**Kick-off: ceiling-mounted fibre laser cutting arm**

Builders of laser cells want a six-axis arm that hangs over the work and trims formed sheet parts. Their customers are press shops that need the floor clear for loading. We expect to sell 100 a year.

**Performance**
- Payload of 20 kg at the tool flange, its centre up to 200 mm from the wrist centre and 100 mm off the last axis.
- Reach of at least 1,600 mm from the mounting axis to the wrist centre, and at least 300° of turn about that axis.
- The three main axes reach 150°/s. Repeatability is 0.1 mm.
- The nozzle holds a 1 mm gap over sheet that lies up to 10 mm high or low, correcting at 80 mm/s. It must cut surfaces up to 30° off level.

**What it must fit**
- The cell's overhead beam is 650 mm wide and 500 mm deep. We supply the 2.4 m length above the work.
- Arm and cutting head together weigh under 300 kg.
- The laser's fibre is a 7 mm armoured cable with a water-cooled QBH plug. It may not bend tighter than 100 mm radius. It comes down from a balancer in the cell.
- Servo supply is 200 V, nitrogen 15 bar, cooling water 3 bar. Drives, laser source and chiller stand apart.

**Conditions**
- Two shifts, 5 to 40 °C, with metal dust and spatter.
- ISO 10218-1 applies. The arm must hold its pose when power fails.
- An operator changes the head's consumables in five minutes without realigning the beam.

**Money and means**
- Parts and assembly cost at most €35,000, without drives, source and chiller.
- We are a machine-building shop. We can't grind gear teeth, and no piece may need tooling dearer than €10,000.

# The design

## What 20 kg asks of each axis

The worst case is the arm stretched level. I estimate 37 kg for the upper arm and 50 kg beyond J3, centred 0.35 m out. The payload sits 1.86 m from J2 and 1.07 m from J3.

| Axis | Needed | Drive | Rated / peak, N m |
|---|---|---|---|
| J1 | 37 × 0.55² + 50 × 1.29² + 20 × 2.01² = 175 kg m² to swing | 2.5 kW, 135:1 | 980 / 2,450 |
| J2 | 9.81 × (37 × 0.4 + 50 × 1.14 + 20 × 1.86) = 1,070 N m | 2.5 kW, 156:1 | 1,320 / 3,900 |
| J3 | 9.81 × (50 × 0.35 + 20 × 1.07) = 380 N m | 1 kW, 141:1 | 412 / 1,030 |
| J4 | 20 × 9.81 × 0.2 = 39 N m, besides the forearm's off-centre weight | 0.4 kW, 77:1 | 50 / 150 |
| J5 | 44 with the wrist's own weight + 22 from J6 with friction = 66 N m | 0.6 kW, 70:1 | 69 / 138 |
| J6 | 20 × 9.81 × 0.1 = 20 N m | 0.4 kW, 50:1 | 32 / 96 |

Leaving out the motor's own inertia, J1 gains 2,450 / 175 = 14 rad/s² at peak torque, so it reaches 150°/s in 0.2 s at best.

J1 to J3 get cycloidal reducers. A planetary gearbox is cheaper, but 3 arcmin of play would be 0.00087 × 1,860 = 1.6 mm at the payload.

## Links and reach

J2 lies 150 mm ahead of J1. The upper arm is 790 mm, the elbow offset 250 and the forearm 835. Reach is 150 + 790 + √(250² + 835²) = 1,812 mm.

All the large links are sand-cast, as dies for them would pass the €10,000 limit. Those beyond J2 are aluminium. Iron is 2.7 times as heavy, and J3 has only 32 N m to spare, or 32 / (9.81 × 0.35) = 9 kg; elbow housing and forearm would gain more than that. Base and turret don't load J2, so they are iron.

The upper arm is a box with 13 mm walls. J2's peak torque bends its slim part to about 3.9 × 10⁶ × 69 / (10.8 × 10⁶) = 25 MPa. Its bolted joint is tighter: twelve M12 on a 63 mm radius need 3,900 / (12 × 0.15 × 0.063) = 34 kN each to hold by friction. Hard washers would spread that to 200 MPa on the casting, which is close to its limit, and leave nothing in hand against slip in a joint that carries the arm overhead. So one steel ring, 10 mm thick, lies under all twelve heads. Spreading at 30° from the rim of each head, the force reaches about 450 mm² of the casting. The screws are tightened to 50 kN, or 50 / 34 = 1.5 times what they need, and press it to 50,000 / 450 = 111 MPa. J3's six M10 have only hard washers: they need 1,030 / (6 × 0.15 × 0.041) = 28 kN each, or 28,000 / 159 = 176 MPa on the casting, again with no reserve. J3 needs such a ring too, which isn't in the model yet.

## Getting services through a turning arm

A J1 motor on the axis would force the harness outside, where 300° of turn wraps it round the base. I put the motor beside the axis, on a spur pair, and run the harness through a 62 mm tube in a hollow reducer. A loose 570 mm length takes 170° each way, or 298° per metre.

J4 is hollow too. Its two bearings stand 102 mm apart, and the front one carries about 9.81 × (21 × 0.45 + 5 × 0.74 + 20 × 0.94) / 0.102 = 3,100 N against a static rating of 24 kN.

The J5 and J6 motors lie in the forearm, ahead of J4. Motors at the elbow would need shafts through J4, in the room that cables and fibre use. J6's drive passes through the middle of J5, so the controller corrects J6 when J5 moves.

To hold the price, J4, J5 and J6 use the same spur stage of 20 and 28 teeth, each followed by a bought hypoid set. We can't grind flanks, so all eight spur gears are hobbed to size in quenched and tempered steel and then gas-nitrided, which needs no distorting quench.

## Where the fibre goes

Through the hollow wrist, the fibre would leave the flange pointing down and forward. At 100 mm radius, and in one plane, it needs 171 mm to turn upward and 200 mm more to come over into the plug. The plug stands only 196 mm ahead.

So the fibre runs outside the wrist in one arc, inside a conduit whose turns lock at 100 mm. It slides through J4 and a flared fairlead, and draws its slack from a 350 mm turn hanging behind the elbow. A printed bend limiter leads it into the plug.

The tool's cables and hoses do use the hollow wrist. J6 twists them by 270° in 570 mm, or 474° per metre. They are a wear part, so they unplug at a plate on the forearm.

## Holding 1 mm over wavy sheet

Correcting height with the arm means accelerating all of it. A slide moves only the head and its carriage, part of a 6 kg tool. It travels 15 mm each way on a ball screw of 2 mm lead, so 100 mm/s is 3,000 rpm. The nozzle is the electrode of a capacitive sensor read 400 times a second, or every 0.2 mm at 80 mm/s.

There are no bellows for spatter to burn. The carriage covers the screw pocket over the whole stroke, and runs on a felt wiper. It also covers the rail trough, but for the top 7 mm at the lower end of travel.

A 45° wedge carries the slide. With the forearm 45° down, the nozzle is vertical at J5 = 0, which leaves J5 free for tilting.

The protective window sits in a drawer held by two screws, apart from the lens cells. Gas at 15 bar stresses the 4 mm glass to about 1.2 × 1.5 × 10² / 4² = 11 MPa.

## Materials and processes at 100 a year

| Pieces | Material | Process | What it asks |
|---|---|---|---|
| Beam | S235 | cut, welded, painted | ribs with cropped corners |
| Base, turret | cast iron | sand-cast, milled | 1.5° draft, milling stock on the seats |
| Upper arm, elbow, forearm, wrist | A356-T6 | sand-cast over cores, milled | the same, with openings for cores |
| Spur gears | 42CrMo4 | turned, hobbed, nitrided | a ground bore or recess to hob from |
| Spindle, J5 hub, tool flange, J2's clamp ring | 42CrMo4 | turned | ground seats on spindle and hub |
| Slide and head bodies | 6061-T6 | milled or turned, anodised | dowel pairs reamed in one set-up |
| Duct, conduit cover, hatch | 5052 | laser-cut, some bent | 2 or 3 mm sheet |
| Bend limiter, fairlead, sensor cover | PA12 | powder-printed | no tooling |
| Cable liners | PTFE | turned | a barb, as PTFE creeps out of a press fit |
| Nozzle | copper | turned, chromed | fine thread |

Motors, reducers, bearings, hypoid and mitre gears, ball screw, rail, lenses and QBH receiver are bought.

Both spindle bearings are shrunk into aluminium, 0.06 mm tight. At 65 °C the aluminium outgrows them by 11 × 10⁻⁶ × 110 × 45 = 0.054 mm, so at nominal size they just stay fast. But an H7 seat may be 0.035 mm wider, and the 0.025 mm then left is gone at about 41 °C. The seats need a closer tolerance and a tighter fit before release.

## Assembly and service

1. Build reducers, pinion cartridges, wrist, slide and head on the bench.
2. Stack base, turret, upper arm, elbow, forearm and wrist. Dowels set the angle of base and upper arm on the reducers' outputs.
3. Fit slide and head, draw in the harness and close the covers.
4. Fill J4 and wrist with oil, and set the encoders.
5. Invert the arm and bolt it to the plate under the beam with four M16. Then grease J1 to J3, as their outlets lie highest when it hangs.

Grease enters beside each main motor and leaves beyond the reducer's output. Hose unions hang below the electrical sockets, so a leak drips away from them.

## Check against the brief

| Target | Verdict |
|---|---|
| 20 kg payload | Not shown yet, with the head counted in: J5 takes 66 of 69 N m and J3 380 of 412 on estimated weights, and J4's 39 of 50 leaves out wrist and forearm. These and the elbow are to be weighed, and any drive that falls short enlarged. With 20 kg on top of the 6 kg tool, J3 needs about 380 + 9.81 × 6 × 1.07 = 443 and misses its rating, as do J4 and J5; the brief is still to say whether the tool counts toward the 20 kg, and if it doesn't, these three need stronger drives. Clamping at J2 has 1.5 times the force it needs by estimate, and J3's has nothing in hand until its ring is added; both to be tested |
| Reach 1,600 mm; turn 300° | Met: 1,812 mm; 340° |
| 150°/s | Met as top speeds: 195, 175 and 180°/s. Missed by J2 when it lifts 20 kg at full stretch: that needs 1,070 × 2.62 = 2,800 W, or 2,800 / 0.85 = 3,300 W ahead of the reducer, from a motor rated at 2.5 kW. Still to be worked out is whether the motor's short-time rating covers it, at 3,300 / 408 = 8.1 N m and 3,900 rpm. If not, J2 must get a longer one with the same flange before release, still held to 3,900 N m; it adds weight, no longer shares J1's type, and at about 12 × 3.3 / 2.5 = 16 A leaves the power socket's 16 A contacts nothing in hand. J3 misses it too, with 380 × 2.62 / 0.85 = 1,170 W from 1 kW; its motor is to be checked likewise, or replaced by a stronger one |
| Repeatability 0.1 mm | To be tested |
| ±10 mm at 80 mm/s | Met: ±15 mm at 100 mm/s; holding the 1 mm gap to be tested |
| 30° off level | Head clears the forearm while J5 is within 55°; to be tested with the fibre fitted and its zones set |
| Beam 650 × 500 mm | Met: the mounting plate under it is 650 mm wide too |
| Under 300 kg | Met by estimate: 256 kg; to be weighed |
| Fibre radius 100 mm | Missed at the extremes: about 72 mm by estimate where the slide motor presses the conduit past its lock. The controller's zones bar those poses, in jogging too; their limits are to be set with the fibre fitted |
| 200 V, 15 bar, 3 bar | Met for the 200 V motors; gas fittings are rated at 20 bar, head and hoses to be pressure-tested |
| Two shifts, 5 to 40 °C, dust | To be tested; the life of reducers, gears and twisting cables is still to be worked out |
| ISO 10218-1, holding pose | Spring brakes on all seven motors and buffers on J1 to J3; to be tested. J2's buffer lands only at 161°, but the arm meets the plate at about 155°, so its pad on the turret must move to stop the arm sooner |
| Consumables in five minutes | To be tested |
| €35,000; €10,000 tooling | Not costed. Sand castings, the shared spur stage, one motor type for J1 and J2, and unground gears serve it |

I accept some lost travel. Controller zones end J2 at 148° and J3 at −115°, about 7° before the arm would meet the plate and the tool the turret. Beyond 55° of J5, J6 must first turn the slide motor clear of the forearm. The poses in which that motor would overbend the fibre are lost too. The model doesn't have the longer motor at J2.

design.py (build123d, millimetres) builds the pieces and their assembly, and ends with product, the parts list, where each made piece names the folder of its shop programs. Part 1 of 6:

FILE: design.py
"""Six-axis hollow-wrist arm, hung from a box beam, with a fibre laser cutting head on a height slide.

Each link is drawn upright in a frame of its own (x forward, y left, z away from the mounting face); the assembly hangs it upside down."""

import functools
import math
from collections import namedtuple

from build123d import *


Bolts = namedtuple("Bolts", "m length side seat points")  # cap screws: the side that the heads face, and the level that they bear on
Motor = namedtuple("Motor", "square flange body length brake cap cap_d pilot pcd m shaft shaft_length sockets")  # sockets, for power and encoder: way out, z, x, half spacing, size
Reducer = namedtuple("Reducer", "d case spigot spigot_length output height pcd m count out_pcd out_m out_count sleeve o_ring ways")  # ways, for grease through the carrier: diameter, pitch circle at the output and at the input
Bearing = namedtuple("Bearing", "bore d width")
Roller = namedtuple("Roller", "bore d width pitch inner_pcd inner_m outer_pcd outer_m")
Spur = namedtuple("Spur", "module teeth")
Buffer = namedtuple("Buffer", "d height m stud")
Stop = namedtuple("Stop", "d height pin depth")  # a urethane sleeve on a steel pin, and how deep the pin is seated


def ring(pcd, count, start=0.0, centre=(0, 0)):
    """Points evenly spaced on a pitch circle."""
    turns = [math.radians(start + 360 * k / count) for k in range(count)]
    return [(centre[0] + pcd / 2 * math.cos(t), centre[1] + pcd / 2 * math.sin(t)) for t in turns]


def grid(firsts, seconds):
    return [(a, b) for a in firsts for b in seconds]


def rect(a0, a1, b0, b1, r=0):
    """The corners of a rectangle, each with its radius."""
    return [(a0, b0, r), (a1, b0, r), (a1, b1, r), (a0, b1, r)]


def square(size, r=0, centre=(0, 0)):
    return rect(centre[0] - size / 2, centre[0] + size / 2, centre[1] - size / 2, centre[1] + size / 2, r)


# ---- Axes
J2_X, J2_Z = 150, 525
UPPER_ARM, ELBOW_OFFSET, FOREARM, WRIST = 790, 250, 835, 100
J3_POSE = 45  # the forearm points this far toward the floor
J2_AT, J3_AT, J4_AT, J5_AT = (J2_X, J2_Z), (0, UPPER_ARM), (0, ELBOW_OFFSET), (FOREARM, 0)
J1_RANGE, J2_RANGE, OVERRUN = (-170, 170), (-100, 160), 1  # a buffer lands this far past the end of its range, or a little further
CENTRE = [(0, 0)]

# ---- Materials
STEEL, C45, ALLOY, GEAR_STEEL, STAINLESS = "mild steel S235", "steel C45", "alloy steel 42CrMo4", "case-hardening steel 16MnCr5", "stainless steel 303"
IRON, CAST_ALUMINIUM, ALUMINIUM, SHEET_ALUMINIUM = "cast iron", "aluminium A356", "aluminium 6061-T6", "aluminium 5052-H32"
COPPER, PTFE, NYLON, NITRILE, FOAM, FELT, SPRING_WIRE = "copper", "PTFE", "PA12", "rubber NBR", "foam", "felt", "stainless steel 304"
# The foundry delivers the aluminium castings solution treated and aged to T6; the shop lists no step for it

# ---- Shop standards: ISO 261 threads, ISO 273 holes, ISO 4762 heads, DIN 6885 keys
PITCH = {2.5: 0.45, 3: 0.5, 4: 0.7, 5: 0.8, 6: 1, 8: 1.25, 10: 1.5, 12: 1.75, 16: 2, 20: 2.5}
CLEARANCE = {2.5: 2.9, 3: 3.4, 4: 4.5, 5: 5.5, 6: 6.6, 8: 9, 10: 11, 12: 13.5, 16: 17.5}
HEAD = {2.5: 4.5, 3: 5.5, 4: 7, 5: 8.5, 6: 10, 8: 13, 10: 16, 12: 18, 16: 24}
COUNTERBORE = {3: 6.5, 4: 8, 5: 10, 6: 11, 8: 14.5, 10: 17.5, 12: 20, 16: 26}
HEX_KEY = {2.5: 2, 3: 2.5, 4: 3, 5: 4, 6: 5, 8: 6, 10: 8, 12: 10, 16: 14}
KEY = {9: (3, 3, 1.8, 10), 14: (5, 5, 3, 18), 20: (6, 6, 3.5, 16), 24: (8, 7, 4, 20)}  # by shaft: width, height, depth in the shaft, length
SET_SCREW = (4, 8)  # ISO 4026
FIT, PRESS, LEAD_IN = 0.04, 0.01, 0.5  # what a pilot is under its seat; the interference of a bearing; the chamfer of seats
STOCK, DRAFT, BLEND = 4, 1.5, 6  # on castings
SHEET = 2  # the aluminium covers but the hatch
CORD, THIN_CORD, SQUEEZED, GLAND_WIDTH = 2, 1.5, 0.8, 1.3  # O-rings; depth and width of their steps, in cords
GLAND_DEPTH = SQUEEZED * CORD
SOFT_SHEET, FOAM_GAP = 3, 2  # foam and felt as cut; what the feet of a cover leave for its foam gasket
SHIM = 0.5  # the middle size; the fitter picks each shim in steps of 0.02
PRELOAD, NIP = 0.02, 0.02  # what an inner spacer is short of its bearings' shoulders; what a shimmed collar stands proud of its pocket
WARM_PRESS = 0.06  # a wide steel ring shrunk into aluminium stays tight up to 65 C; a bearing so fitted has C4 play
PIN, LINK_PIN = (4, 12), (8, 20)  # ISO 2338 dowels, half in each piece
PAIR_POSITION = 0.02  # the zone for each of two dowel holes that are reamed in one set-up
SLOT_ROOM = 1  # what a dowel has in its slot, each way along it and under its tip
BARB, BARB_LENGTH, BARB_LAND, BARB_PLAY, BARB_GROOVE = 0.4, 2.3, 0.5, 0.2, 3  # round the tip of each PTFE liner; its end play, and the width of its groove
MARK, TICK = (1.5, 0.5), (1, 0.3)  # width and depth of an axis's zero mark, and of a dial's tick

# ---- Beam and mounting plate
BEAM_LENGTH, BEAM_WIDTH, BEAM_DEPTH = 2400, 650, 500  # one length of the cell's beam
BEAM_SOLE, BEAM_PLATE, WELD_LAND = 15, 8, 8  # plate thicknesses
BEAM_RIBS = (-1180, -320, 320, 1180)
PLATE_LENGTH, PLATE_THICK = 560, 20
PLATE_BOLTS = Bolts(12, 20, "+Z", -12.5, grid((-270, 270), (-240, -80, 80, 240)))

# ---- Motors, reducers, bearings and gears
LARGE = Motor(130, 12, 115, 250, 52, 26, 88, 110, 145, 8, 24, 30, ("+Z", -185, 75, 17, 26))
MEDIUM = Motor(90, 10, 84, 185, 40, 36, 84, 80, 100, 6, 14, 32, ("+X", -120, 52, 12, 20))
SMALL = Motor(55, 6, 55, 132, 30, 18, 52, 40, 63, 4, 9, 26, ("-Z", -84, 33, 6.5, 12))
LONG = SMALL._replace(length=157, sockets=("-Z", -109, 33, 6.5, 12))  # a longer stack for J5, which holds the torque of J6 as well as its own
SEALED = SMALL._replace(sockets=("+Z", -83, 37, 10.5, 18))  # with M12 sockets that face its flange, for the slide
PILOT_LENGTH, SHAFT_SHOULDER = 3, 5  # from a motor's flange
PILOT_LAND = 2  # between a motor's seat and the groove of the O-ring under its flange
J1_REDUCER = Reducer(230, 62, 190, 12, 176, 75, 212, 8, 16, 145, 12, 9, 102, 110, (8, 96, 152))
J2_REDUCER = Reducer(238, 22, 196, 70, 160, 32, 218, 8, 16, 126, 12, 12, 38, 80, (12, 60, 60))
J3_REDUCER = Reducer(160, 54, 126, 6, 110, 64, 145, 6, 12, 82, 10, 6, 26, 60, (10, 44, 44))
INPUT_LENGTHS = (125, 72)  # of the input gears of J2 and J3, from the motor's flange
CASE_GRIP = 13  # of a reducer's case under its screws
# A pinion's 40 degree bearings take 3.6 kN of thrust and 1.9 kN across at the peak of J5: P0 = 0.5 Fr + 0.26 Fa = 1.9 kN, half their static rating.
# The cross shaft's needle bearings take 10 kN of their 24.5 at the peak of J6.
# The ball screw's 30 degree bearings take 1.8 kN of thrust at the slide's peak: P0 = 0.33 Fa = 0.6 kN of their 1.45; preloaded to 0.3 kN, neither unloads under 0.85 kN.
SHAFT_BEARING, CROSS_BEARING, SPINDLE_BEARING, SCREW_BEARING = Bearing(12, 32, 10), Bearing(20, 28, 16), Bearing(80, 110, 16), Bearing(8, 22, 7)
THRUST_BEARING = Bearing(20, 34.8, 4)  # AXK 2035 between two AS washers
SHAFT_SEAT, CROSS_SEAT, SCREW_SEAT = (size.d - PRESS for size in (SHAFT_BEARING, CROSS_BEARING, SCREW_BEARING))
SPINDLE_SEAT = SPINDLE_BEARING.d - WARM_PRESS
J5_BEARING = Roller(35, 95, 15, 66, 46, 5, 83, 4)
J6_BEARING = Roller(58, 108, 13, 81, 67, 4, 98, 4)
TUBE_SEAL, SPINDLE_SEAL, HUB_SEAL = Bearing(70, 90, 10), Bearing(80, 100, 10), Bearing(58, 72, 7)
FLANGE_SEAL, SLEEVE_SEAL = Bearing(75, 90, 8), Bearing(53, 58, 4)
# The flanks of the spur gears bear 360 MPa at the peak of J1, and 740 in the wrist. They are hobbed to size in quenched and tempered steel,
# and a hardening shop gas-nitrides them 0.3 deep to 600 HV at 510 C, with no quench to distort them; the shop lists no step for it
J1_PINION, J1_WHEEL = Spur(2, 40), Spur(2, 90)
PINION, WHEEL, MITRE = Spur(1, 20), Spur(1, 28), Spur(2, 40)
BACKLASH, LAPPED, MITRE_FACE, MITRE_BACK = 0.04, 0.005, 10, 46  # the first two: what a spur tooth and a mitre tooth are thinned by, in modules
J1_CYCLO, J2_CYCLO, J3_CYCLO, J4_HYPOID, J5_HYPOID, J6_HYPOID = 60, 156, 141, 55, 50, 36  # ratios
END_SCREW, DRAW_WEB = {9: 4, 14: 5, 24: 10}, 7  # by shaft; what an input gear has under its screw
WASHER = {4: (12, 1.6), 6: (28, 3), 10: (28, 4)}  # on shaft ends, by screw: diameter, thickness
HARD_WASHER, EARTH_WASHER = {6: (11, 1.6), 10: (18, 1.6)}, (11, 0.7)  # ISO 7092; DIN 6798 A

# ---- Base, about J1 on the mounting face
FOOT, FOOT_THICK, FOOT_CORNER = 343, 22, 22
BASE_TOP, BASE_ROOT_D, BASE_TOP_D, BASE_FRONT = 236, 328, 260, 142
BASE_WALL, BASE_DECK = 14, 206
BASE_SIDES, BASE_SHOULDER = (150, 122), -106  # half width at the foot and at the top; where the top ends at the rear
BASE_BOX_HALF, BASE_REAR, BASE_BOX_TOP = 120, -163, 208
PANEL_HALF, PANEL_Z, PANEL_THICK = 104, (28, 198), 4
BASE_WINDOW = rect(-90, 90, 44, 182, 12)
FOOT_BOLTS = Bolts(16, 40, "+Z", FOOT_THICK, grid((-146, 146), (-146, 146)))
PANEL_BOLTS = Bolts(5, 12, "-X", BASE_REAR - PANEL_THICK, grid((-97, 97), (36, 113, 190)))
EARTH_BOLT = Bolts(6, 12, "-X", BASE_REAR - PANEL_THICK - EARTH_WASHER[1], [(0, 189)])  # takes the earth cable from the cabinet
FOOT_DOWELS, FOOT_DOWEL = [(156, -112), (156, 112)], (12, 24)  # the foot takes the first in a hole and the second in a slot
TUBE_BORE, TUBE_FLANGE, TUBE_FLANGE_THICK, TUBE_Z = 62, 100, 6, (160, 378)
TUBE_BOLTS = Bolts(5, 16, "-Z", BASE_DECK - TUBE_FLANGE_THICK, ring(86, 4, 45))
J1_OUT_BOLTS = Bolts(12, 40, "-Z", BASE_DECK, ring(J1_REDUCER.out_pcd, J1_REDUCER.out_count))
DRAIN_AT, DRAIN_D = (-82, 98), 8  # through the deck, which is the floor of the hanging base
J1_STOP_R, J1_STOP_TURN, J1_BUFFER = 138, 30, Stop(28, 26, 22, 32)  # the turret's buffer; the stop stands opposite, on the base
J1_STOP_HALF, J1_STOP_ROWS = 18, [(40, 0), (40, 16), (14, 16, 5.5), (7, 39, 20), (7, 65)]  # rows: half width, height
STOP_HEAD, STOP_PRESS, STOP_JACK = 3, 0.03, 10  # of a stop pin: its head, its interference, and the thread by which a screw jacks it out
J1_VENT_Z, VENT_THREAD, VENT_SEAT = 221, 10, 18  # the grease outlets: the level of that of J1, their thread of pitch 1, and the face for the plug
J1_STOP_PAD, J1_STOP_BOLTS = rect(-160, -80, -112, -22, 12), Bolts(12, 35, "+Z", J1_STOP_ROWS[1][1], grid((0,), (-29, 29)))

# ---- Turret, in the base's frame
J1_FACE, TURRET_DECK, J1_MOTOR_FACE, TURRET_PARTING = 305, 354, 374, -45
J1_MOTOR_AT = (0, J1_PINION.module * (J1_PINION.teeth + J1_WHEEL.teeth) / 2)
TURRET_PLAN = [(143, TURRET_PARTING), (139, 96, 30), (64, 199, 46), (-64, 199, 46), (-140, 50, 80), (-143, TURRET_PARTING), (-136, -148, 26), (122, -148, 50)]
GEAR_DOME_PLAN = [(112, TURRET_PARTING), (109, 40, 50), (70, 85, 20), (67, 196, 30), (-67, 196, 30), (-70, 85, 20), (-109, 40, 50), (-112, TURRET_PARTING), (-108, -112, 62), (100, -116, 30)]
J2_FACE, J2_MOTOR_FACE, SHOULDER_R, SHOULDER_NOSE_R = -95, 15, 120, 86
WEB_ROOT_Z, WEB_FRONT, WEB_REAR = 312, 134, 34
GUSSET = [(-126, 340), (70, 340), (70, 500), (-98, 418, 30)]
HOOD_EDGE, HOOD_THICK, HOOD_TOP = 90, 18, 548
J2_PADS, J2_PAD_EDGE = [(16, 16, 36), (40, 14, 64)], -68  # that the buffer of J2 lands on: inward and outward of it, and depth
SUMP, SUMP_Y = [(66, 374, 10), (140, 374, 10), (185, 470), (80, 470)], (-66, -28)
GEAR_Z, GEAR_ROOF, PINION_FLOOR = (333, 351), 354, 328
J1_SLEEVE_END, J1_SLEEVE_BORE = GEAR_Z[0] + 2, 74
J1_INLET, J2_INLET, J3_INLET = [(-62, 44)], ring(148, 1, 90, J2_AT), ring(108, 1, 180)  # grease goes in beside each motor, through the reducer, and out beyond its output
TURRET_EYES = [(95, 118), (-128, -10), (40, -132)]  # for eyebolts
J1_WHEEL_BOLTS = Bolts(5, 20, "+Z", GEAR_Z[1] - 5.5, ring(89, 6))
J1_CASE_BOLTS = Bolts(8, 25, "-Z", J1_FACE - CASE_GRIP, ring(J1_REDUCER.pcd, J1_REDUCER.count))
J2_CASE_BOLTS = Bolts(8, 30, "-Y", J2_FACE - CASE_GRIP, ring(J2_REDUCER.pcd, J2_REDUCER.count, 0, J2_AT))
J1_MOTOR_BOLTS = Bolts(8, 20, "+Z", J1_MOTOR_FACE + LARGE.flange, ring(LARGE.pcd, 4, 45, J1_MOTOR_AT))
J2_MOTOR_BOLTS = Bolts(8, 25, "+Y", J2_MOTOR_FACE + LARGE.flange, ring(LARGE.pcd, 4, 45, J2_AT))

# ---- Upper arm, about J2. Rows: z, half width, inner y, outer y, corner radius
ARM_ROWS = [(10, 106, -123, -176, 22), (70, 102, -123, -201, 24), (140, 90, -123, -210, 22), (220, 73, -123, -212, 20), (440, 69, -123, -212, 20),
            (650, 66, -123, -212, 20), (730, 68, -123, -206, 20), (785, 70, -123, -164, 16)]
ARM_FACE, ARM_WALL, ARM_ROOM = -120, 13, (125, 690)
Hub = namedtuple("Hub", "at d rim crown_d crown pocket web cover")
J2_HUB, J3_HUB = Hub((0, 0), 238, -142, 192, -188, 152, -151, 178), Hub(J3_AT, 172, -138, 146, -168, 106, -146, 132)
ARM_SEAM = (220, 4, 1.5)  # round the arm where its flare ends: z, half width, height
INDEX_X, INDEX_Y, INDEX_HALF = J2_HUB.d / 2 + 3, (-141, -102), 12  # the tab that carries the zero of J2 across the reducer
INDEX_BOLTS = Bolts(3, 8, "+X", INDEX_X + SHEET, grid((-132,), (-6, 6)))
ARM_PAD, ARM_PAD_HALF, ARM_PAD_Z = -214, 43, (96, 704)  # carries the harness
CORE_HOLES, CORE_HOLE_D = (230, 330, 560), 38
BUFFER_AT, BUFFER_FACE, J2_BUFFER = (0, 192), -72, Stop(40, 30, 28, 60)
BUFFER_BOSS, BUFFER_PAD = (72, 48), -142  # the boss at its root and its tip
J3_STOP_R, J3_LUG, J3_BUFFER, J3_BUFFER_Y = 108, (12, 16, -88), Buffer(25, 20, 6, 12), -100  # lug: half width, half length, tip
J2_CLAMP_RING = (100, 146, 10)  # under the heads of the output screws: inside, outside, thickness
J2_OUT_BOLTS = Bolts(12, 50, "-Y", J2_HUB.web - J2_CLAMP_RING[2], ring(J2_REDUCER.out_pcd, J2_REDUCER.out_count))
J3_OUT_BOLTS = Bolts(10, 35, "-Y", J3_HUB.web - HARD_WASHER[10][1], ring(J3_REDUCER.out_pcd, J3_REDUCER.out_count, 0, J3_AT))
J2_COVER_BOLTS, J3_COVER_BOLTS = (Bolts(4, 10, "-Y", hub.crown - SHEET, ring(hub.cover - 13, 4, 45, hub.at)) for hub in (J2_HUB, J3_HUB))

# ---- Elbow housing, about J3
J3_FACE, J3_MOTOR_FACE, ELBOW_PARTING = -62, -42, 78
CHEEK_OUTLINE = [(ELBOW_PARTING, -88), (96, -62, 20), (104, 40, 40), (150, 118), (ELBOW_PARTING, 146), (-84, 72, 66), (-84, -84, 56)]
CHEEK_BOSS_AT, CHEEK_BOSS_D, CHEEK_BOSS_TIP = (-52, -47), 20, 104
PLATFORM_X, PLATFORM_FACE, PLATFORM_EDGE = (46, 200), 108, -7
PLATFORM_SECTION = [(-58, PLATFORM_FACE + 1), (PLATFORM_EDGE, PLATFORM_FACE + 1), (PLATFORM_EDGE + 7, PLATFORM_FACE - 6), (133, PLATFORM_FACE - 6), (133, 126, 4), (104, 164, 14), (-58, 164, 10)]
NECK_SECTION, NECK_FRONT = rect(-54, 58, 150, 200, 6), 180
WING_SECTION, WING_FRONT = rect(-110, -50, 100, 140, 9), 218
J3_RIB_Y, J3_RIB_HALF, J3_RIB_FACE = (-116, -56), 17, 35  # the two ribs that carry the buffers of J3
ELBOW_POCKET, ELBOW_POCKET_TOP = rect(84, 168, -33, PLATFORM_EDGE - 1, 10), 162
J4_REAR, J4_FRONT, J4_CREASE, J4_HOUSING_D, J4_NOSE_D = 82, 220, 165, 190, 148
J4_ROOM_D, J4_ROOM_END, J4_BEARINGS, SPINDLE_BORE = 150, 188, (86, 188), 52
J4_COVER_D, J4_COVER_THICK, J4_COVER_SEAT, J4_SHOULDER_D = 184, 12, 21, 94
SPINDLE_LINER_SHANK = 11
SPINDLE_X, SPINDLE_BODY_D, SPINDLE_COLLAR = (66, 226), 88, (116, 147, 157)  # collar: diameter, from, to
J4_PINION_AT, J4_MOTOR_FACE, J4_RING_D = (125, 30), 100, (96, 128)
BOX_X, BOX_Y, BOX_END, BOX_WALL, BOX_STOCK = (50, 184), (-33, 116), -40, 4, 2
BOX_NOTCH = (172, 10, 64)  # the inner corner of the recess beside the wing
BOX_RIM, BOX_PARTING, BOX_SEAL_EDGE = PLATFORM_FACE - FOAM_GAP, PLATFORM_FACE + BOX_STOCK, -3
BOX_FLUTE = (61, (3, 17))  # floor and sides of the flute for the fourth screw
BOX_SEAL = [(BOX_FLUTE[0], BOX_SEAL_EDGE), (BOX_NOTCH[0], BOX_SEAL_EDGE), BOX_NOTCH[:2], (BOX_X[1], BOX_NOTCH[1]), (BOX_X[1], BOX_Y[1], 5), (BOX_X[0], BOX_Y[1], 5),
            (BOX_X[0], BOX_FLUTE[1][1]), (BOX_FLUTE[0], BOX_FLUTE[1][1])]
J3_CASE_BOLTS = Bolts(6, 25, "-Y", J3_FACE - CASE_GRIP, ring(J3_REDUCER.pcd, J3_REDUCER.count))
J3_MOTOR_BOLTS = Bolts(6, 20, "+Y", J3_MOTOR_FACE + MEDIUM.flange, ring(MEDIUM.pcd, 4, 45))
J4_COVER_BOLTS = Bolts(6, 16, "-X", J4_REAR - 5, ring(169, 8, 22.5, J4_AT))
BOX_BOLTS = Bolts(4, 14, "-Z", BOX_RIM - 4, [(70, BOX_Y[1] + 7), (164, BOX_Y[1] + 7), (BOX_X[1] + 8, 24), (BOX_FLUTE[0] - 5.5, sum(BOX_FLUTE[1]) / 2)])
J4_PORTS, J5_PORTS = [(0, ELBOW_OFFSET + 65), (65, ELBOW_OFFSET)], [(FOREARM, 30), (FOREARM, -30)]  # oil plug and sight glass
J4_RING_BOLTS = Bolts(5, 16, "+X", SPINDLE_COLLAR[2], ring(103, 6))

# ---- The spur stage and pinion cartridge that J4, J5 and J6 share; levels count from the cartridge's seat
SPUR_CENTRES = PINION.module * (PINION.teeth + WHEEL.teeth) / 2
GEAR_CASE = 47  # from the motor's flange to the cartridge's seat
CARTRIDGE_D, COLLAR_D, COLLAR = 36, 42, 6
SHORT_CARTRIDGE, LONG_CARTRIDGE = 38, 128
WHEEL_Z, SPUR_FACE, LOCK_NUT = (-29, -14), 10, 6
HYPOID_D, HYPOID_GAP = 13.8, 7  # pinion head; from its axis to the ring gear's face
HYPOID_HEADS = (26, 28, 35)  # how far each pinion stands out of its cartridge
J4_MOTOR_AT = (J4_PINION_AT[0], J4_PINION_AT[1] + SPUR_CENTRES)
J4_CASE_D = 100
J4_CASE_BOLTS = Bolts(5, 30, "-Z", J4_MOTOR_FACE + 26, ring(72, 4, 0, J4_MOTOR_AT)[:3])
J4_MOTOR_BOLTS = Bolts(4, 12, "-Z", J4_MOTOR_FACE - SMALL.flange, ring(SMALL.pcd, 4, 45, J4_MOTOR_AT))

# ---- Forearm, along J4 from J3. Rows: x, outer y, half height, y where the inner facet ends, corner radius
FOREARM_ROOT, FOREARM_END, FOREARM_INNER, FOREARM_OUTER, FOREARM_HALF = 222, 608, -36, -134, 64
CONDUIT_SIDE, CONDUIT_FLAT, CONDUIT_X = 55, 25, (318, 590)
FOREARM_ROWS = [(FOREARM_ROOT - STOCK, -60, 59, 22, 46), (270, -60, 58, 20, 44), (305, -92, 62, 6, 24), (350, FOREARM_OUTER, FOREARM_HALF, 0, 12), (380, FOREARM_OUTER, FOREARM_HALF, 0, 12)]
OUTER_FACET = 32
NECK_BORE, NECK_FLOOR, FOREARM_WALL, FOREARM_ROOM = 82, 238, 5, 362
LIP_X, LIP_Y = 595, -16
MOTOR_ROOM = [(-42, -58.5, 6), (-42, 58.5, 6), (-99, 58.5, 6), (-117, 41, 6), (-117, -41, 6), (-99, -58.5, 6)]  # as cored it clears the motors by twice the 1.5 that sand holds
HATCH, HATCH_FACE, HATCH_THICK, GASKET = (400, 570, 28), FOREARM_OUTER + 2, 3, 1.2  # the gasket as squeezed
HATCH_LUGS, HATCH_LUG = (455, 515), [(-12, 0, 2), (-5, 9, 4), (5, 9, 4), (12, 0, 2)]  # for the screws of the long sides: where, and each one's outline from the edge
BAY_ENTRY, ENTRY_D = (415, 0), 22  # where the leads of J5 and J6 go in
HATCH_EDGE = [(HATCH[0], -HATCH[2], 12), *((x + along, into - HATCH[2], r) for x in HATCH_LUGS for along, into, r in HATCH_LUG), (HATCH[1], -HATCH[2], 12)]
HATCH_OPENING, HATCH_COVER = HATCH_EDGE + [(x, -z, r) for x, z, r in HATCH_EDGE[::-1]], rect(HATCH[0] - 13, HATCH[1] + 13, -32, 32, 10.5)
HATCH_BOLTS = Bolts(4, 12, "-Y", HATCH_FACE - GASKET - HATCH_THICK, grid((HATCH[0] - 6, HATCH[1] + 6), (-19, 19)) + grid(HATCH_LUGS, (-26, 26)))
CONDUIT_BOLTS = [Bolts(4, 8, side, hand * (FOREARM_HALF + SHEET), grid((385, 475, 565), (-56,))) for side, hand in (("+Z", 1), ("-Z", -1))]
FOREARM_BOLTS, FOREARM_DOWEL = Bolts(6, 25, "+X", NECK_FLOOR + HARD_WASHER[6][1], ring(66, 8, 22.5)), (33, 0)

# ---- Wrist base, in the forearm's frame. Rows: x, inner y, outer y, z from, z to, corner radius
WRIST_ROOT, WRIST_FLANGE = FOREARM_END + GEAR_CASE, 12
WRIST_ROWS = [(660, -35, -120.5, -50, 56, 20), (700, -52, -120.5, -43, 52, 20), (735, -62, -120.5, -43, 52, 20), (775, -60, -120.5, -54, 55, 14), (830, -59, -117, -57, 57, 12)]
J5_INNER, J5_SEAT, J5_OUTER, J5_CASE_D = -58, -66, -120, 122
WRIST_POCKET, WRIST_POCKET_FLOOR = rect(678, 742, -30, 14, 10.5), -66
J5_PINION_AT, J6_PINION_AT = (-95, -20), (-98, 28)
J5_MOTOR_AT = ring(2 * SPUR_CENTRES, 1, -20, J5_PINION_AT)[0]
J6_MOTOR_AT = (J6_PINION_AT[0] + SPUR_CENTRES, J6_PINION_AT[1])
WRIST_RING_D, J5_COVER_THICK = (62, 90), 5
WRIST_BOLTS = Bolts(6, 70, "+X", WRIST_ROOT + WRIST_FLANGE, [(-26, -50), (-26, 0), (-26, 50), (-126, -22), (-126, 22)])
WRIST_CASE_BOLTS = WRIST_BOLTS._replace(length=25, points=[(-26, -25), (-26, 25), (-126, 0)])  # keep the wrist shut when it comes off the forearm
WRIST_DOWELS = [(-28, -25), (-28, 25)]
WRIST_MOTOR_BOLTS = Bolts(4, 12, "-X", FOREARM_END - SMALL.flange, ring(SMALL.pcd, 4, 45, J5_MOTOR_AT) + ring(SMALL.pcd, 4, 45, J6_MOTOR_AT))
J5_BEARING_BOLTS = Bolts(4, 18, "-Y", J5_SEAT - J5_BEARING.width + 4.4, ring(J5_BEARING.outer_pcd, 8, 22.5, J5_AT))
J5_COVER_BOLTS = Bolts(4, 12, "-Y", J5_OUTER - J5_COVER_THICK, ring(111, 4, 45, J5_AT))

# ---- Wrist, about its centre
WRIST_D, WRIST_X, WRIST_CHEEK, HUB_FACE, WRIST_ROOM_D, WRIST_FLOOR = 114, (22, 66), -26, -50, 85, 31
HUB_D, HUB_THICK, J5_MARK = 106, 7, 60
HUB_LEAD, PULLER_HOLES = (2, 1.8), (5, ring(53, 2, 90))  # the cone that opens the hub's seal: less across, length; the threads in the J6 ring gear
J6_SEAT, FLANGE_D, WRIST_BORE, LINER_D = 64, 92, 50, 55
J5_RING_BACK = J5_SEAT - J5_BEARING.width
J5_RING_FACE, J6_RING_FACE = J5_PINION_AT[0] + HYPOID_GAP, J6_PINION_AT[0] - HYPOID_GAP
MITRE_FRONT, CROSS_FLANGE, CROSS_SHAFT_Y, CROSS_BOSS = 35, 54, (-39.5, -109), 34.5  # the boss is what bears on a thrust bearing
MITRE_BOLTS = Bolts(4, 10, "+Y", -MITRE_FRONT - 1, ring(46, 10))
HUB_RIM_D = WRIST_ROOM_D - 1
HUB_PILOT, HUB_FLOOR, HUB_DOWEL = (78, -45), -48, (-48, 0)  # bore and end of the hub's rim
SLEEVE_X, LINER_SEAT, WRIST_LINER_SHANK = (WRIST_X[0], 73.5), (52, 8), 7.5  # seat: diameter, depth
HUB_BOLTS = Bolts(4, 10, "-Y", HUB_FACE - 2.5, ring(96, 6, 30))
J5_RING_BOLTS = Bolts(5, 25, "-Y", J5_RING_BACK - 3, ring(J5_BEARING.inner_pcd, 8))
J6_BEARING_BOLTS = Bolts(4, 16, "+X", J6_SEAT + J6_BEARING.width - 4.4, ring(J6_BEARING.outer_pcd, 8, 22.5))
FLANGE_BOLTS = Bolts(4, 30, "+X", 87, ring(J6_BEARING.inner_pcd, 8))
FLANGE_HOLES, FLANGE_DOWEL = ring(80, 8, 22.5), [(0, 41.5)]
WEDGE_DOWELS, BRACKET_DOWELS, HEAD_DOWELS = grid((-21, 21), (-2,)), grid((-20, 20), (-10,)), grid((18,), (-108, -28))

# ---- Tool, about the middle of the flange's face; z runs with the laser beam
ADAPTER_THICK, WEDGE_HALF, WEDGE_TOP, WEDGE_FOOT = 12, 28, -35, 16
BRACKET_X, BRACKET_HALF, BRACKET_CHEEK, BRACKET_FOOT = (60, 70), 30, (106, -122), 30
SHELF_Z, SHELF_FRONT = (-197, -178), 132
SLIDE_FRONT, SLIDE_HALF, SLIDE_TOP, SCREW_AT = 146, 24, -112, (98, 0)
CAP_SQUARE, CAP_HEIGHT = 44, 22
SLIDE_FLUTES, FLUTE_DEPTH = [rect(108, 122, *span, 5.5) for span in ((-107, -80), (-19, 25))], 4
STROKE, SCREW_LEAD, NUT_Z, NUT_BLOCK_END = 15, 2, (-60, -38), 14  # each way from the middle
RAIL_MIDDLE, RAIL_LENGTH, RAIL_HEIGHT, RAIL_HALF, RAIL_SHOULDER = -62, 100, 16, 7.5, 1.5
CARRIAGE_X, CARRIAGE_ARM = (SLIDE_FRONT + RAIL_HEIGHT, SLIDE_FRONT + RAIL_HEIGHT + 10), (-35, -25)
TROUGH_HALF, TROUGH_END, TROUGH_RIM = 17, -8.5, CARRIAGE_X[0] - 0.5  # the rail lies in a trough whose lid is the carriage
NUT_POCKET, WIPER_WIDTH, WIPER_REBATE = (SCREW_AT[0] - 22, SCREW_AT[0] + 22, NUT_Z[0] - STROKE, NUT_Z[1] + STROKE), 4, 1.5
HEAD_SQUARE, HEAD_Z = 48, (-126, -11)
CARRIAGE_BACK, CARRIAGE_Z = BRACKET_X[1] + 1.5, (HEAD_Z[0] + 6, TROUGH_END + STROKE + 2.5)
GUARD_LAP, GUARD_TONGUE = 14, (123, -92, -38)  # how far the guard laps the slide body; its tongue: tip, from, to
END_CAP, SCREW_COLLAR = 7, (11.5, 4)  # the cap's thickness; the collar's diameter and length
BEAM_AT = (CARRIAGE_X[1] + HEAD_SQUARE / 2, 0)
HEAD_FRONT = CARRIAGE_X[1] + HEAD_SQUARE
COLLIMATOR_D, COLLIMATOR_TOP, SOCKET_D, PLUG_TOP, PLUG_TAIL = 40, -178, 35, -248, (14, 10)  # tail: diameter, length
NOSE_D, NOSE_END, SENSOR_D, SENSOR_END, NOZZLE_TIP, ORIFICE = 28, 70, 44, 98, 120, 1.5
LENS_D, LENS_EDGE, COLLIMATOR_LENS_Z, FOCUS_LENS_Z = 25.4, 3, -101, -81
DRAWER_Z, DRAWER_DEPTH, DRAWER_PLAY, DRAWER_RAMP, BEAM_BORE = (-52, -34), 40, 0.05, 1.5, 18
WINDOW, WINDOW_Z, WINDOW_BORE, WINDOW_RING = (22.4, 4), -47, 16, 4.5
DRAWER_O_RING, O_RING_STRETCH = 19, 0.5
DRAWER_SECTION = [(-15.5, DRAWER_Z[0], 5.2), (15.5, DRAWER_Z[0], 5.2), (17.5, DRAWER_Z[1], 5.2), (-17.5, DRAWER_Z[1], 5.2)]  # enters one way up only
SOCKET_THREAD, NOSE_THREAD, RING_THREAD, SPIGOT = 30, 24, 32, 8  # pitch 1
TOP_THREAD, TOP_PITCH, TOP_SPIGOT = 36, 1.5, 10
CELL_BORE, CELL_FLOAT, APERTURE = 33, 1, 21  # float: the room round the focusing cell
LENS_THREAD, LENS_PITCH, LENS_RING = 26, 0.5, 3  # each lens is centred by the core of the thread
FOCUS_CELL_Z, COLLIMATOR_CELL_Z, CELL_GROOVE_D = (-88, -76), (-109, -91), 28
LENS_SPRING = (25, 1.2, 3, 30)  # outside, wire, active coils, free length: 8 N as fitted
DIAL_Z, DIAL_D, DIAL_THICK, DIAL_SHANK, DIAL_NECK = -100, 20, 4, (10, 7), 9  # shank: diameter, length
ECCENTRIC, ECCENTRIC_PIN, DIAL_STEP = 1, (3, 8), 20  # 1 mm at the collimator moves the focus by 7 mm; degrees from tick to tick
CONTACT_AT, CONTACT_PIN = (0, -11), (3, 15)  # from the sensor socket to the ceramic
CERAMIC_D, CERAMIC_COLLAR, CERAMIC_PILOT, CERAMIC_O_RING = (28, 23), 5, 2, 12
PLUG_TIP, PLUG_NOSE_D, PLUG_CONE, PLUG_D, PLUG_PORTS_Z = -173, 15, (-196, -186), 22, -232  # the QBH coupling; the tip lies in the collimator's focus
BAYONET_Z, BAYONET_PIN, BAYONET_SPAN = -212, 3, 28
CAP_PILOT, BALL_NUT_D, COUPLING_D, COUPLING_Z, ELBOW_FITTING = 38, 18, 28, (-185, -144), (16, 9)
COUPLING_HUBS = [(SMALL.shaft, -174), (6, -151)]  # bore, and level of the set screw
ADAPTER_BOLTS = Bolts(5, 14, "+X", WRIST + 6, [p for p in FLANGE_HOLES if p[1] > -30])
WEDGE_BOLTS = Bolts(5, 16, "-X", WRIST + 6, grid((-21, 21), (-28, -14)))
BRACKET_BOLTS = Bolts(5, 14, "+X", BRACKET_X[0] + 4.5, grid((-10, 10), (-26, 6)))
SLIDE_BOLTS = Bolts(5, 14, "-X", BRACKET_X[1] - 4.5, grid((-18, 18), (-84, 23)))
SLIDE_MOTOR_BOLTS = Bolts(4, 14, "-Z", SHELF_Z[0] - SMALL.flange, ring(SMALL.pcd, 4, 45, SCREW_AT))
CAP_BOLTS = Bolts(4, 25, "-Z", SLIDE_TOP - 17, ring(48, 4, 45, SCREW_AT))
GUARD_BOLTS = Bolts(3, 8, "+Y", SHEET - CARRIAGE_ARM[1], grid((sum(CARRIAGE_X) / 2,), (-96, -38)))
NUT_BOLTS = Bolts(4, 14, "+Z", NUT_Z[1] + 5, ring(27, 2, 0, SCREW_AT))
RAIL_BOLTS = Bolts(3, 12, "+X", SLIDE_FRONT + 5.5, grid((0,), (RAIL_MIDDLE - 40, RAIL_MIDDLE, RAIL_MIDDLE + 40)))
CARRIAGE_BOLTS = Bolts(3, 8, "+X", CARRIAGE_X[0] + 4.8, grid((-12.5, 12.5), (RAIL_MIDDLE - 12.5, RAIL_MIDDLE + 12.5)))
HEAD_BOLTS = Bolts(4, 25, "+X", CARRIAGE_X[1] + 17, grid((-19, 19), (-60, -18)))
DRAWER_BOLTS = Bolts(3, 10, "+X", HEAD_FRONT + 3, grid((-20.5, 20.5), (sum(DRAWER_Z) / 2,)))
GAS_PORT, WATER_IN, WATER_OUT = (BEAM_AT[0] - 5, -28), (CARRIAGE_X[1] + 5, -18.5), (CARRIAGE_X[1] + 6, -98)

# ---- Connector panel, boards and what holds the harness
POWER_SOCKET, SIGNAL_SOCKET, SOCKET_CUTOUT, SOCKET_BACK = (53, 68), (-53, 68), (65, 35), 13  # size 10 B bulkhead housings, IEC 61984; their levers fold toward the foot
SOCKET_BOLTS = Bolts(4, 8, "+Z", 4, grid((-41.5, 41.5), (-16, 16)))
BATTERY_AT, BATTERY_SQUARE, BATTERY_DEPTH, CELL = (49, 138), 74, 58, (33.5, 61)  # IEC R20 cells
BATTERY_BOLTS, CELLS = Bolts(3, 8, "+Z", 4, grid((-36.5, 36.5), (-36.5, 36.5))), grid((-17.7, 17.7), (-17.7, 17.7))
LID_BOLTS = Bolts(4, 12, "+Z", 10, CENTRE)
HOSE_PORTS, UNION_SHANK, HOSE = grid((-68, -44, -20), (168,)), 15, 6  # as the robot hangs, they lie below the sockets and the junction board
JUNCTION_AT, JUNCTION_BOARD, SENSOR_BOARD_AT, SENSOR_BOARD, BOARD_THICK, STANDOFF = (-44, 122), (70, 46), (122, -46), (44, 44), 1.6, 6
JUNCTION_BOLTS = Bolts(3, 5, "+Z", BOARD_THICK, grid((-31, 31), (-19, 19)))
SENSOR_BOARD_BOLTS = Bolts(3, 5, "+Z", BOARD_THICK, grid((-18, 18), (0,)))
SENSOR_BOX, SENSOR_WALL, SENSOR_BOX_BOLTS = (54, 94, 21), 2, Bolts(3, 10, "+Z", 5, grid((-32, 32), (-30, 30)))
SENSOR_ENTRY, SIGNAL_CABLE_D, COAX_D = 14, 3.6, 1.8
CLIP_BAND, CLIP_WIDTH, CLIP_LUG, ROOT_BUNDLE_D, TRUNK_D, FOREARM_BUNDLE_D, BAY_BUNDLE_D, LEAD_D = 2, 14, 9, 22, 19, 11, 8, 15
GUIDE_BORE, PILLAR = 44, 25  # of the grommets and liners that the harness turns in; the height of a clip's pillar
LUG_X, LUG_Y, LUG_HALF, LUG_Z, LUG_CLIP = -10, (-164, -68), 15, (5, 9), -94  # the lug lies sunk in the foot of the base
LUG_BOLTS = Bolts(4, 10, "-Z", LUG_Z[0], grid((LUG_X - 7, LUG_X + 7), (-152,)))
ANGLE_THICK, ANGLE_FOOT, ANGLE_HEIGHT, ANGLE_HALF = 5, 24, 66, 17
ANGLE_BOLTS = Bolts(5, 12, "+Z", ANGLE_THICK, grid((-6, 6), (-16,)))
TURRET_ANGLE_AT, TURRET_CLIP_AT, TURRET_CLIP_FACE = (-39, -20), (-108, -128), TURRET_DECK - 2
ARM_CLIPS, DUCT_Z, DUCT_DEPTH = grid((13,), (108, 430, 696)), (124, 672), 31
DUCT_BOLTS = Bolts(4, 10, "-Y", ARM_PAD - SHEET, grid((-37, 37), (150, 400, 646)))
ELBOW_ANGLE_R, ELBOW_ANGLE_TURN = 61, 20  # on the J4 cover
FOREARM_CLIP_AT, MOUTH_CLIP_AT, FOREARM_PAD = (346, -22), (572, -10), FOREARM_INNER - 1
MOUTH_PAD, MOUTH_PAD_X, MOUTH_PAD_HALF = FOREARM_INNER + 2, (472, 582), 32
UNION_X, UNION_Z, UNION_TOP = 504, (-25, 45), 24  # the plate at which the tool's lead parts from the arm: its front, its sides, its free edge
UNION_PORTS, UNION_PLUGS = [(12, 22), (12, -2), (-12, 34)], [(-12, -14), (-12, 10)]
UNION_BOLTS = Bolts(5, 10, "+Y", MOUTH_PAD + PANEL_THICK, grid((MOUTH_PAD_X[0] + 8,), (-2, 22)))
TRIM_THICK, TRIM_GRIP = 5, 6
PANEL_BOND_AT, ARM_BOND_AT, LUG_THICK = (0, 92), (13, 180), 0.8  # the two ends of the upper arm's earth wire
J4_BUNDLE_D = 6
MOTOR_BUNDLE_D, SHELF_CLIP_AT, LEAD_CLIP_AT = 6, (SCREW_AT[0] - 14, -187), (-21, -60)  # on the far side and on the back of the slide bracket
ADAPTER_BORE, ADAPTER_LINER_BORE = 34, 27  # where the tool's lead comes out of the hollow wrist

# ---- What guides the process fibre
FIBRE_D, FIBRE_CONDUIT, FIBRE_BEND = 7, (10, 14), 100  # the conduit's bore and outside; the least radius that the fibre is given
LIMITER_HEADING, LIMITER_WALL, LIMITER_CUFF, LIMITER_SLOT = 140, 3, 16, FIBRE_D - 0.6  # the bend limiter leads the fibre past the slide motor, toward the open side of the forearm
LIMITER_BOLT = Bolts(3, 20, "+X", 7, [(11, PLUG_TOP + PLUG_TAIL[1] / 2)])
CUFF_BOLT = LIMITER_BOLT._replace(side="-Z", seat=PLUG_TOP - FIBRE_BEND - LIMITER_BOLT.seat, points=[(FIBRE_BEND + LIMITER_CUFF / 2, LIMITER_BOLT.points[0][0])])
FAIRLEAD_AT, FAIRLEAD_D, FAIRLEAD_BORE, FAIRLEAD_LENGTH = (39.5, 10), 30, 18, 56  # the fibre's guide on the union plate
FAIRLEAD_BOLTS = Bolts(4, 8, "+X", UNION_X + 4, grid((15,), (FAIRLEAD_AT[1] - 28, FAIRLEAD_AT[1] + 28)))
COIL_ANGLE_AT, COIL_R = (70, 34), 175  # the bracket on the J4 cover from which the fibre's slack hangs in one turn

# ---- Pins of the boards' plugs; the last pin of each screened cable takes its drain wire
ENCODER_PINS = [["+5V", "GND", f"D{n}+", f"D{n}-", "VBAT", "SCREEN"] for n in range(1, 8)]
ARM_PINS, WRIST_PINS = ([net for pins in some for net in pins] for some in (ENCODER_PINS[:3], ENCODER_PINS[3:]))
CABINET_PINS = ["+5V", "+5V", "GND", "GND", *(net for pins in ENCODER_PINS for net in pins[2:4]), "SCREEN", "SCREEN"]
SENSOR_PINS = ["+12V", "0V", "GAP+", "GAP-", "SCREEN"]

# ======== Modelling helpers. On a face across X, points are (y, z); across Y, (x, z); across Z, (x, y).

Feature = namedtuple("Feature", "kind places sizes")  # a machined feature, kept with the piece for its programs
AXES = {"X": Vector(1, 0, 0), "Y": Vector(0, 1, 0), "Z": Vector(0, 0, 1)}
in_work = []


def piece(make):
    """Builds a piece once, and keeps with it the list of its machined features."""
    @functools.cache
    @functools.wraps(make)
    def built(*sizes):
        in_work.append([])
        part = make(*sizes)
        part.features = in_work.pop()
        return part
    return built


def note(kind, places, **sizes):
    if in_work:
        in_work[-1].append(Feature(kind, places, sizes))


def point(axis, level, a=0, b=0):
    return Vector({"X": (level, a, b), "Y": (a, level, b), "Z": (a, b, level)}[axis[-1]])


def way(side):
    return AXES[side[-1]] * (-1 if side[0] == "-" else 1)


def inward(side, level, depth):
    """The level that lies so deep under a face."""
    return level + (depth if side[0] == "-" else -depth)


def spots(side, level, points=CENTRE):
    """Places on a face, with z pointing out of it."""
    return [Location(Plane(point(side, level, *p), AXES["Y" if side[-1] == "X" else "X"], way(side))) for p in points]


def spot(side, level, at=(0, 0)):
    return spots(side, level, [at])[0]


def outline(axis, level, corners):
    """A face through corners (a, b), or (a, b, radius)."""
    tips, turns, edges = [point(axis, level, *c[:2]) for c in corners], [], []
    for k, (tip, corner) in enumerate(zip(tips, corners)):
        r = corner[2] if len(corner) > 2 else 0
        back, ahead = (tips[k - 1] - tip).normalized(), (tips[(k + 1) % len(tips)] - tip).normalized()
        half = math.acos(max(-1, back.dot(ahead))) / 2
        turns.append([tip + back * (r / math.tan(half)), tip + (back + ahead).normalized() * (r / math.sin(half) - r), tip + ahead * (r / math.tan(half))] if r else [tip])
    for turn, following in zip(turns, turns[1:] + turns[:1]):
        edges += [Edge.make_three_point_arc(*turn)] if len(turn) > 1 else []
        edges.append(Edge.make_line(turn[-1], following[0]))
    return Face(Wire(edges))


def prism(axis, start, end, corners, mode=Mode.ADD):
    return extrude(outline(axis, start, corners), end - start, dir=way(axis), mode=mode)


def contour(axis, start, end, corners):
    """A prism whose outline is milled."""
    prism(axis, start, end, corners)
    note("contour", [], region=outline(axis, start, corners))


def lean(height):
    """What a drafted wall loses over its height."""
    return abs(height) * math.tan(math.radians(DRAFT))


def inset(corners, by):
    """A counter-clockwise outline, moved inward."""
    moved = []
    for before, corner, after in zip(corners[-1:] + corners, corners, corners[1:] + corners[:1]):
        p, q = (AXES["Z"].cross(Vector(*b[:2]) - Vector(*a[:2])).normalized() for a, b in ((before, corner), (corner, after)))
        tip = Vector(*corner[:2]) + (p + q) * (by / (1 + p.dot(q)))
        moved.append((tip.X, tip.Y, *corner[2:]))
    return moved


def drafted(axis, parting, end, corners, mode=Mode.ADD):
    """A prism that narrows away from the parting."""
    return loft([outline(axis, parting, corners), outline(axis, end, inset(corners, lean(end - parting)))], ruled=True, mode=mode)


def row_at(rows, level):
    """The sizes at a level, on curves that pass through the rows and never overshoot them."""
    rates = [[(v - u) / (b[0] - a[0]) for u, v in zip(a, b)] for a, b in zip(rows, rows[1:])]
    slopes = [rates[0], *([2 * p * q / (p + q) if p * q > 0 else 0 for p, q in zip(a, b)] for a, b in zip(rates, rates[1:])), rates[-1]]
    k = sum(row[0] < level for row in rows[1:-1])
    h = rows[k + 1][0] - rows[k][0]
    t = (level - rows[k][0]) / h
    return [(1 + 2 * t) * (1 - t) ** 2 * a + t * (1 - t) ** 2 * h * p + t * t * (3 - 2 * t) * b + t * t * (t - 1) * h * q
            for a, b, p, q in zip(rows[k], rows[k + 1], slopes[k], slopes[k + 1])][1:]


def flowing(axis, rows, section, span=None, count=14, mode=Mode.ADD):
    """A smooth loft through evenly spaced sections of the rows."""
    start, end = span or (rows[0][0], rows[-1][0])
    levels = [start + (end - start) * k / (count - 1) for k in range(count)]
    return loft([outline(axis, level, section(*row_at(rows, level))) for level in levels], mode=mode)


def spun(profile):
    """A solid of revolution about z through (diameter, z) points."""
    return Solid.revolve(Face(Wire.make_polygon([(d / 2, 0, z) for d, z in profile])), 360, Axis.Z)


def barrel(axis, at, profile, mode=Mode.ADD):
    """A solid round body through (diameter, level) points."""
    add(spun([(0, profile[0][1]), *profile, (0, profile[-1][1])]).moved(spot("+" + axis, 0, at)), mode=mode)


def stepped(start, steps):
    """(diameter, level) points of steps (diameter, up to) and cones (diameter, diameter, up to)."""
    points = []
    for *diameters, end in steps:
        points += [p for p in ((diameters[0], start), (diameters[-1], end)) if p not in points[-1:]]
        start = end
    return points


def turned(axis, start, outside, inside=(), at=(0, 0), edge=LEAD_IN):
    """A turned body, stepped outside and inside from one end to the other, with its sharp edges chamfered."""
    outer = stepped(start, outside)
    corners = [Vector(d / 2, z) for d, z in outer + (stepped(start, inside) or [(0, start), (0, outer[-1][1])])[::-1]]
    profile = []
    for before, corner, after in zip(corners[-1:] + corners, corners, corners[1:] + corners[:1]):
        come, go = corner - before, after - corner
        sharp = come.normalized().cross(go.normalized()).Z * math.copysign(1, outer[-1][1] - start) > 0.95 and corner.X > 0
        size = min(edge, 0.3 * come.length, 0.3 * go.length)
        profile += [corner - come.normalized() * size, corner + go.normalized() * size] if sharp and edge else [corner]
    profile, place = [(2 * p.X, p.Y) for p in profile], spot("+" + axis, 0, at)
    add(spun(profile).moved(place))
    note("turned", [place], profile=profile)


def bent(axis, start, end, path, thick, mode=Mode.ADD):
    """Sheet folded along a middle line of corners, with an inside radius of one thickness."""
    legs = [(Vector(*b) - Vector(*a)).normalized() for a, b in zip(path, path[1:])]
    skins = {1: [], -1: []}
    for corner, come, go in zip(path, legs[:1] + legs, legs + legs[-1:]):
        p, q, turn = AXES["Z"].cross(come), AXES["Z"].cross(go), come.cross(go).Z
        for hand, skin in skins.items():
            tip = Vector(*corner) + (p + q) * (hand * thick / 2 / (1 + p.dot(q)))
            skin.append((tip.X, tip.Y, 0 if abs(turn) < 1e-9 else thick if turn * hand > 0 else 2 * thick))
    prism(axis, start, end, skins[1] + skins[-1][::-1], mode)
    note("bent", [], path=[point(axis, start, *p) for p in path], along=way(axis) * (end - start), thick=thick)


def sink(places, profile):
    """Cuts a round hollow through (diameter, depth) points at each place."""
    tool = spun([(0, -profile[0][1]), *((d, -z) for d, z in profile), *([(0, -profile[-1][1])] if profile[-1][0] else [])])
    add([tool.moved(place) for place in places], mode=Mode.SUBTRACT)


def face(side, level, corners, height=3 * STOCK):
    """Mills flat what stands above a level within an outline."""
    extrude(outline(side, level, corners), height, dir=way(side), mode=Mode.SUBTRACT)
    note("face", [spot(side, level)], region=outline(side, level, corners), height=height)


def window(side, level, corners, depth):
    """Mills a pocket or an opening down from a level."""
    extrude(outline(side, level, corners), depth, dir=-way(side), mode=Mode.SUBTRACT)
    note("window", [spot(side, level)], region=outline(side, level, corners), depth=depth)


def ramp(side, level, corners, depth):
    """A lead-in of 30 degrees round the mouth of a pocket."""
    flare = depth * math.tan(math.radians(30))
    mouth = [(a, b, r + flare) for a, b, r in inset(corners, -flare)]
    loft([outline(side, level, mouth), outline(side, inward(side, level, depth), corners)], ruled=True, mode=Mode.SUBTRACT)
    note("ramp", [spot(side, level)], region=outline(side, level, corners), depth=depth)


def slot_tool(length, width, height):
    with BuildPart() as tool:
        with BuildSketch():
            SlotOverall(length, width)
        extrude(amount=height)
    return tool.part


def engrave(place, turns, start, end, size=MARK):
    """Radial lines on a face, between two radii about a place."""
    middles = [place * Rot(0, 0, turn) * Pos((start + end) / 2, 0) for turn in turns]
    add([slot_tool(end - start, size[0], -size[1]).moved(middle) for middle in middles], mode=Mode.SUBTRACT)
    for middle in middles:
        note("line", [middle * Pos(hand * (end - start - size[0]) / 2, 0) for hand in (1, -1)], width=size[0], depth=size[1])


def spot_face(places, d, height=3 * STOCK):
    sink(places, [(d, -height), (d, 0)])
    note("spot face", places, d=d, height=height)


def bore(places, d, depth, lead=LEAD_IN, fit=False):
    """A flat-bottomed bore with a lead-in; fit: an H7 seat."""
    sink(places, [(d + 2 * lead, 0), (d, lead), (d, depth)] if lead else [(d, 0), (d, depth)])
    note("bore", places, d=d, depth=depth, lead=lead, fit=fit)


def sealed_seat(places, d, depth, cord=CORD):
    """An H7 seat with a step for an O-ring at its mouth."""
    step = SQUEEZED * cord
    bore(places, d + 2 * GLAND_WIDTH * cord, step, lead=0)
    bore([place * Pos(0, 0, -step) for place in places], d, depth - step, lead=0.3, fit=True)


def recess_d(o_ring):
    """The recess in a face whose wall backs an O-ring against the pressure inside it."""
    return o_ring + 2 * CORD + 0.2


def face_groove(place, inner, depth, cord=CORD):
    """An O-ring's groove with an inner wall."""
    outer = inner + 2 * GLAND_WIDTH * cord
    add(spun([(inner, 0), (outer, 0), (outer, -depth), (inner, -depth)]).moved(place), mode=Mode.SUBTRACT)
    note("face groove", [place], inner=inner, outer=outer, depth=depth)


def flange_o_ring(motor):
    return motor.pilot + 2 * PILOT_LAND


def motor_seat(place, motor):
    """An H7 seat for the whole of a motor's spigot, with the groove for the O-ring under its flange."""
    bore([place], motor.pilot, PILOT_LENGTH + 1, lead=0.2, fit=True)
    face_groove(place, flange_o_ring(motor), SQUEEZED * THIN_CORD, THIN_CORD)


def drill(places, d, depth, through=True, ream=False):
    sink(places, [(d, 0), (d, depth)] + ([] if through else [(0, depth + 0.3 * d)]))
    note("drill", places, d=d, depth=depth, through=through, ream=ream)


def dowel_hole(places, d, depth):
    """A blind reamed hole, with its drill running on a little."""
    sink(places, [(d, 0), (d, depth), (d - 0.2, depth), (d - 0.2, depth + 1), (0, depth + 1 + 0.3 * (d - 0.2))])
    note("drill", places, d=d, depth=depth, through=False, ream=True)


def tap(places, m, depth, through=False, pitch=None):
    """A thread, drawn at its major diameter; a blind one is drilled two pitches deeper."""
    pitch = pitch or PITCH[m]
    core, floor = m - pitch, depth + 2 * pitch
    sink(places, [(m, 0), (m, depth)] + ([] if through else [(core, depth), (core, floor), (0, floor + 0.3 * core)]))
    note("tap", places, d=m, depth=depth, through=through, pitch=pitch)


def threaded_bore(place, d, length, pitch=1):
    """A fine inside thread for a spigot so long, in a bore that the piece has already."""
    sink([place], [(d, 0), (d, length + 2)])
    note("inner thread", [place], d=d, depth=length + 2, pitch=pitch)


def thread(place, d, length, pitch):
    """Lists an outside thread that runs inward from a place."""
    note("thread", [place], d=d, depth=length, pitch=pitch)


def groove(place, d, root, depth, width):
    """A groove round a diameter, whose far flank lies so deep under a place."""
    add(spun([(root, -depth), (d + 1, -depth), (d + 1, width - depth), (root, width - depth)]).moved(place), mode=Mode.SUBTRACT)
    note("relief", [place], d=root, depth=depth, width=width)


def relieved_thread(place, d, length, pitch=1):
    """A fine outside thread up to a shoulder, with a relief groove there."""
    groove(place, d, d - 1.6 * pitch, length, 2 * pitch)
    thread(place, d, length - 2 * pitch, pitch)


def barb_d(d):
    """The barb of a liner for a bore of d."""
    return d + 2 * BARB


def barb_room(d):
    return barb_d(d) + 0.2


def barb_catch(shank):
    """How far under a liner's flange the edge lies that its barb snaps behind."""
    return shank - BARB_LENGTH - BARB_PLAY


def barb_neck(tip, d, shank):
    """Takes a liner's shank down behind the barb, to a tight fit in its bore."""
    groove(tip, barb_d(d), d + 2 * FIT, shank, shank - BARB_LENGTH)


def barb_groove(mouth, d, shank):
    """The groove in a bore that takes a liner's barb."""
    near, far = barb_catch(shank), barb_catch(shank) + BARB_GROOVE
    sink([mouth], [(barb_room(d), near), (barb_room(d), far)])
    note("inner groove", [mouth], d=barb_room(d), bore=d, depth=far, width=BARB_GROOVE)


def back_face(places, d, hole):
    """Faces the far side of a wall through its hole."""
    sink(places, [(d, 0), (d, STOCK + 1)])
    note("back face", places, d=d, hole=hole, height=STOCK + 1)


def back_lead_in(places, d, lead=LEAD_IN):
    """Chamfers the far mouth of a bore."""
    sink(places, [(d, -lead), (d + 2 * lead, 0)])
    note("back lead in", places, d=d, lead=lead)


def bolt_through(bolts, level, washer=None):
    """Clearance holes in a casting from its machined face at a level, with the seats of the heads or washers faced from behind."""
    side = {"+": "-", "-": "+"}[bolts.side[0]] + bolts.side[1]
    d, seat = (washer[0] + 0.3, inward(bolts.side, bolts.seat, washer[1])) if washer else (HEAD[bolts.m] + 1, bolts.seat)
    drill(spots(side, level, bolts.points), CLEARANCE[bolts.m], abs(seat - level) + STOCK)
    back_face(spots(side, seat, bolts.points), d, CLEARANCE[bolts.m])


def tap_for(bolts, level, through=0):
    """Tapped holes for screws in the face at a level: two pitches past their tips, or through a wall so thick."""
    depth = math.ceil(bolts.length - abs(bolts.seat - level) + 2 * PITCH[bolts.m])
    tap(spots(bolts.side, level, bolts.points), bolts.m, through or depth, through=bool(through))


def clear_for(bolts, far, sunk_from=None):
    """Clearance holes from the screws' seat to the far face, counterbored from a level if one is given."""
    if sunk_from is not None:
        bore(spots(bolts.side, sunk_from, bolts.points), COUNTERBORE[bolts.m], abs(sunk_from - bolts.seat), lead=0)
    drill(spots(bolts.side, bolts.seat, bolts.points), CLEARANCE[bolts.m], abs(far - bolts.seat))


def keyway(place, shaft, start, end):
    """A DIN 6885 keyway through a hub, on the x side of a place."""
    width, height, depth, _ = KEY[shaft]
    top = shaft / 2 + height - depth + 0.2
    add(Solid.make_box(top, width, end - start, Plane((0, -width / 2, start))).moved(place), mode=Mode.SUBTRACT)
    note("keyway", [place], width=width, top=top, start=start, end=end)


def key_place(shaft, z):
    """Where a key lies in a shaft along z."""
    return Location(Plane((shaft / 2 - KEY[shaft][2], 0, z), (0, 0, 1), (1, 0, 0)))


def key_seat(place, shaft, z, longer=0):
    width, height, depth, length = KEY[shaft]
    floor, tool = place * key_place(shaft, z), slot_tool(length + longer, width, height)
    add(tool.moved(floor), mode=Mode.SUBTRACT)
    note("key seat", [floor], region=floor * tool.faces().sort_by()[0], depth=depth)


def output_dowel(size):
    """Where a dowel clocks a link, on the output face of a reducer."""
    return spot("+Z", size.height, ring(size.out_pcd, 1, 180 / size.out_count)[0])


def pin_holes(places, size=PIN):
    dowel_hole(places, size[0], size[1] / 2)
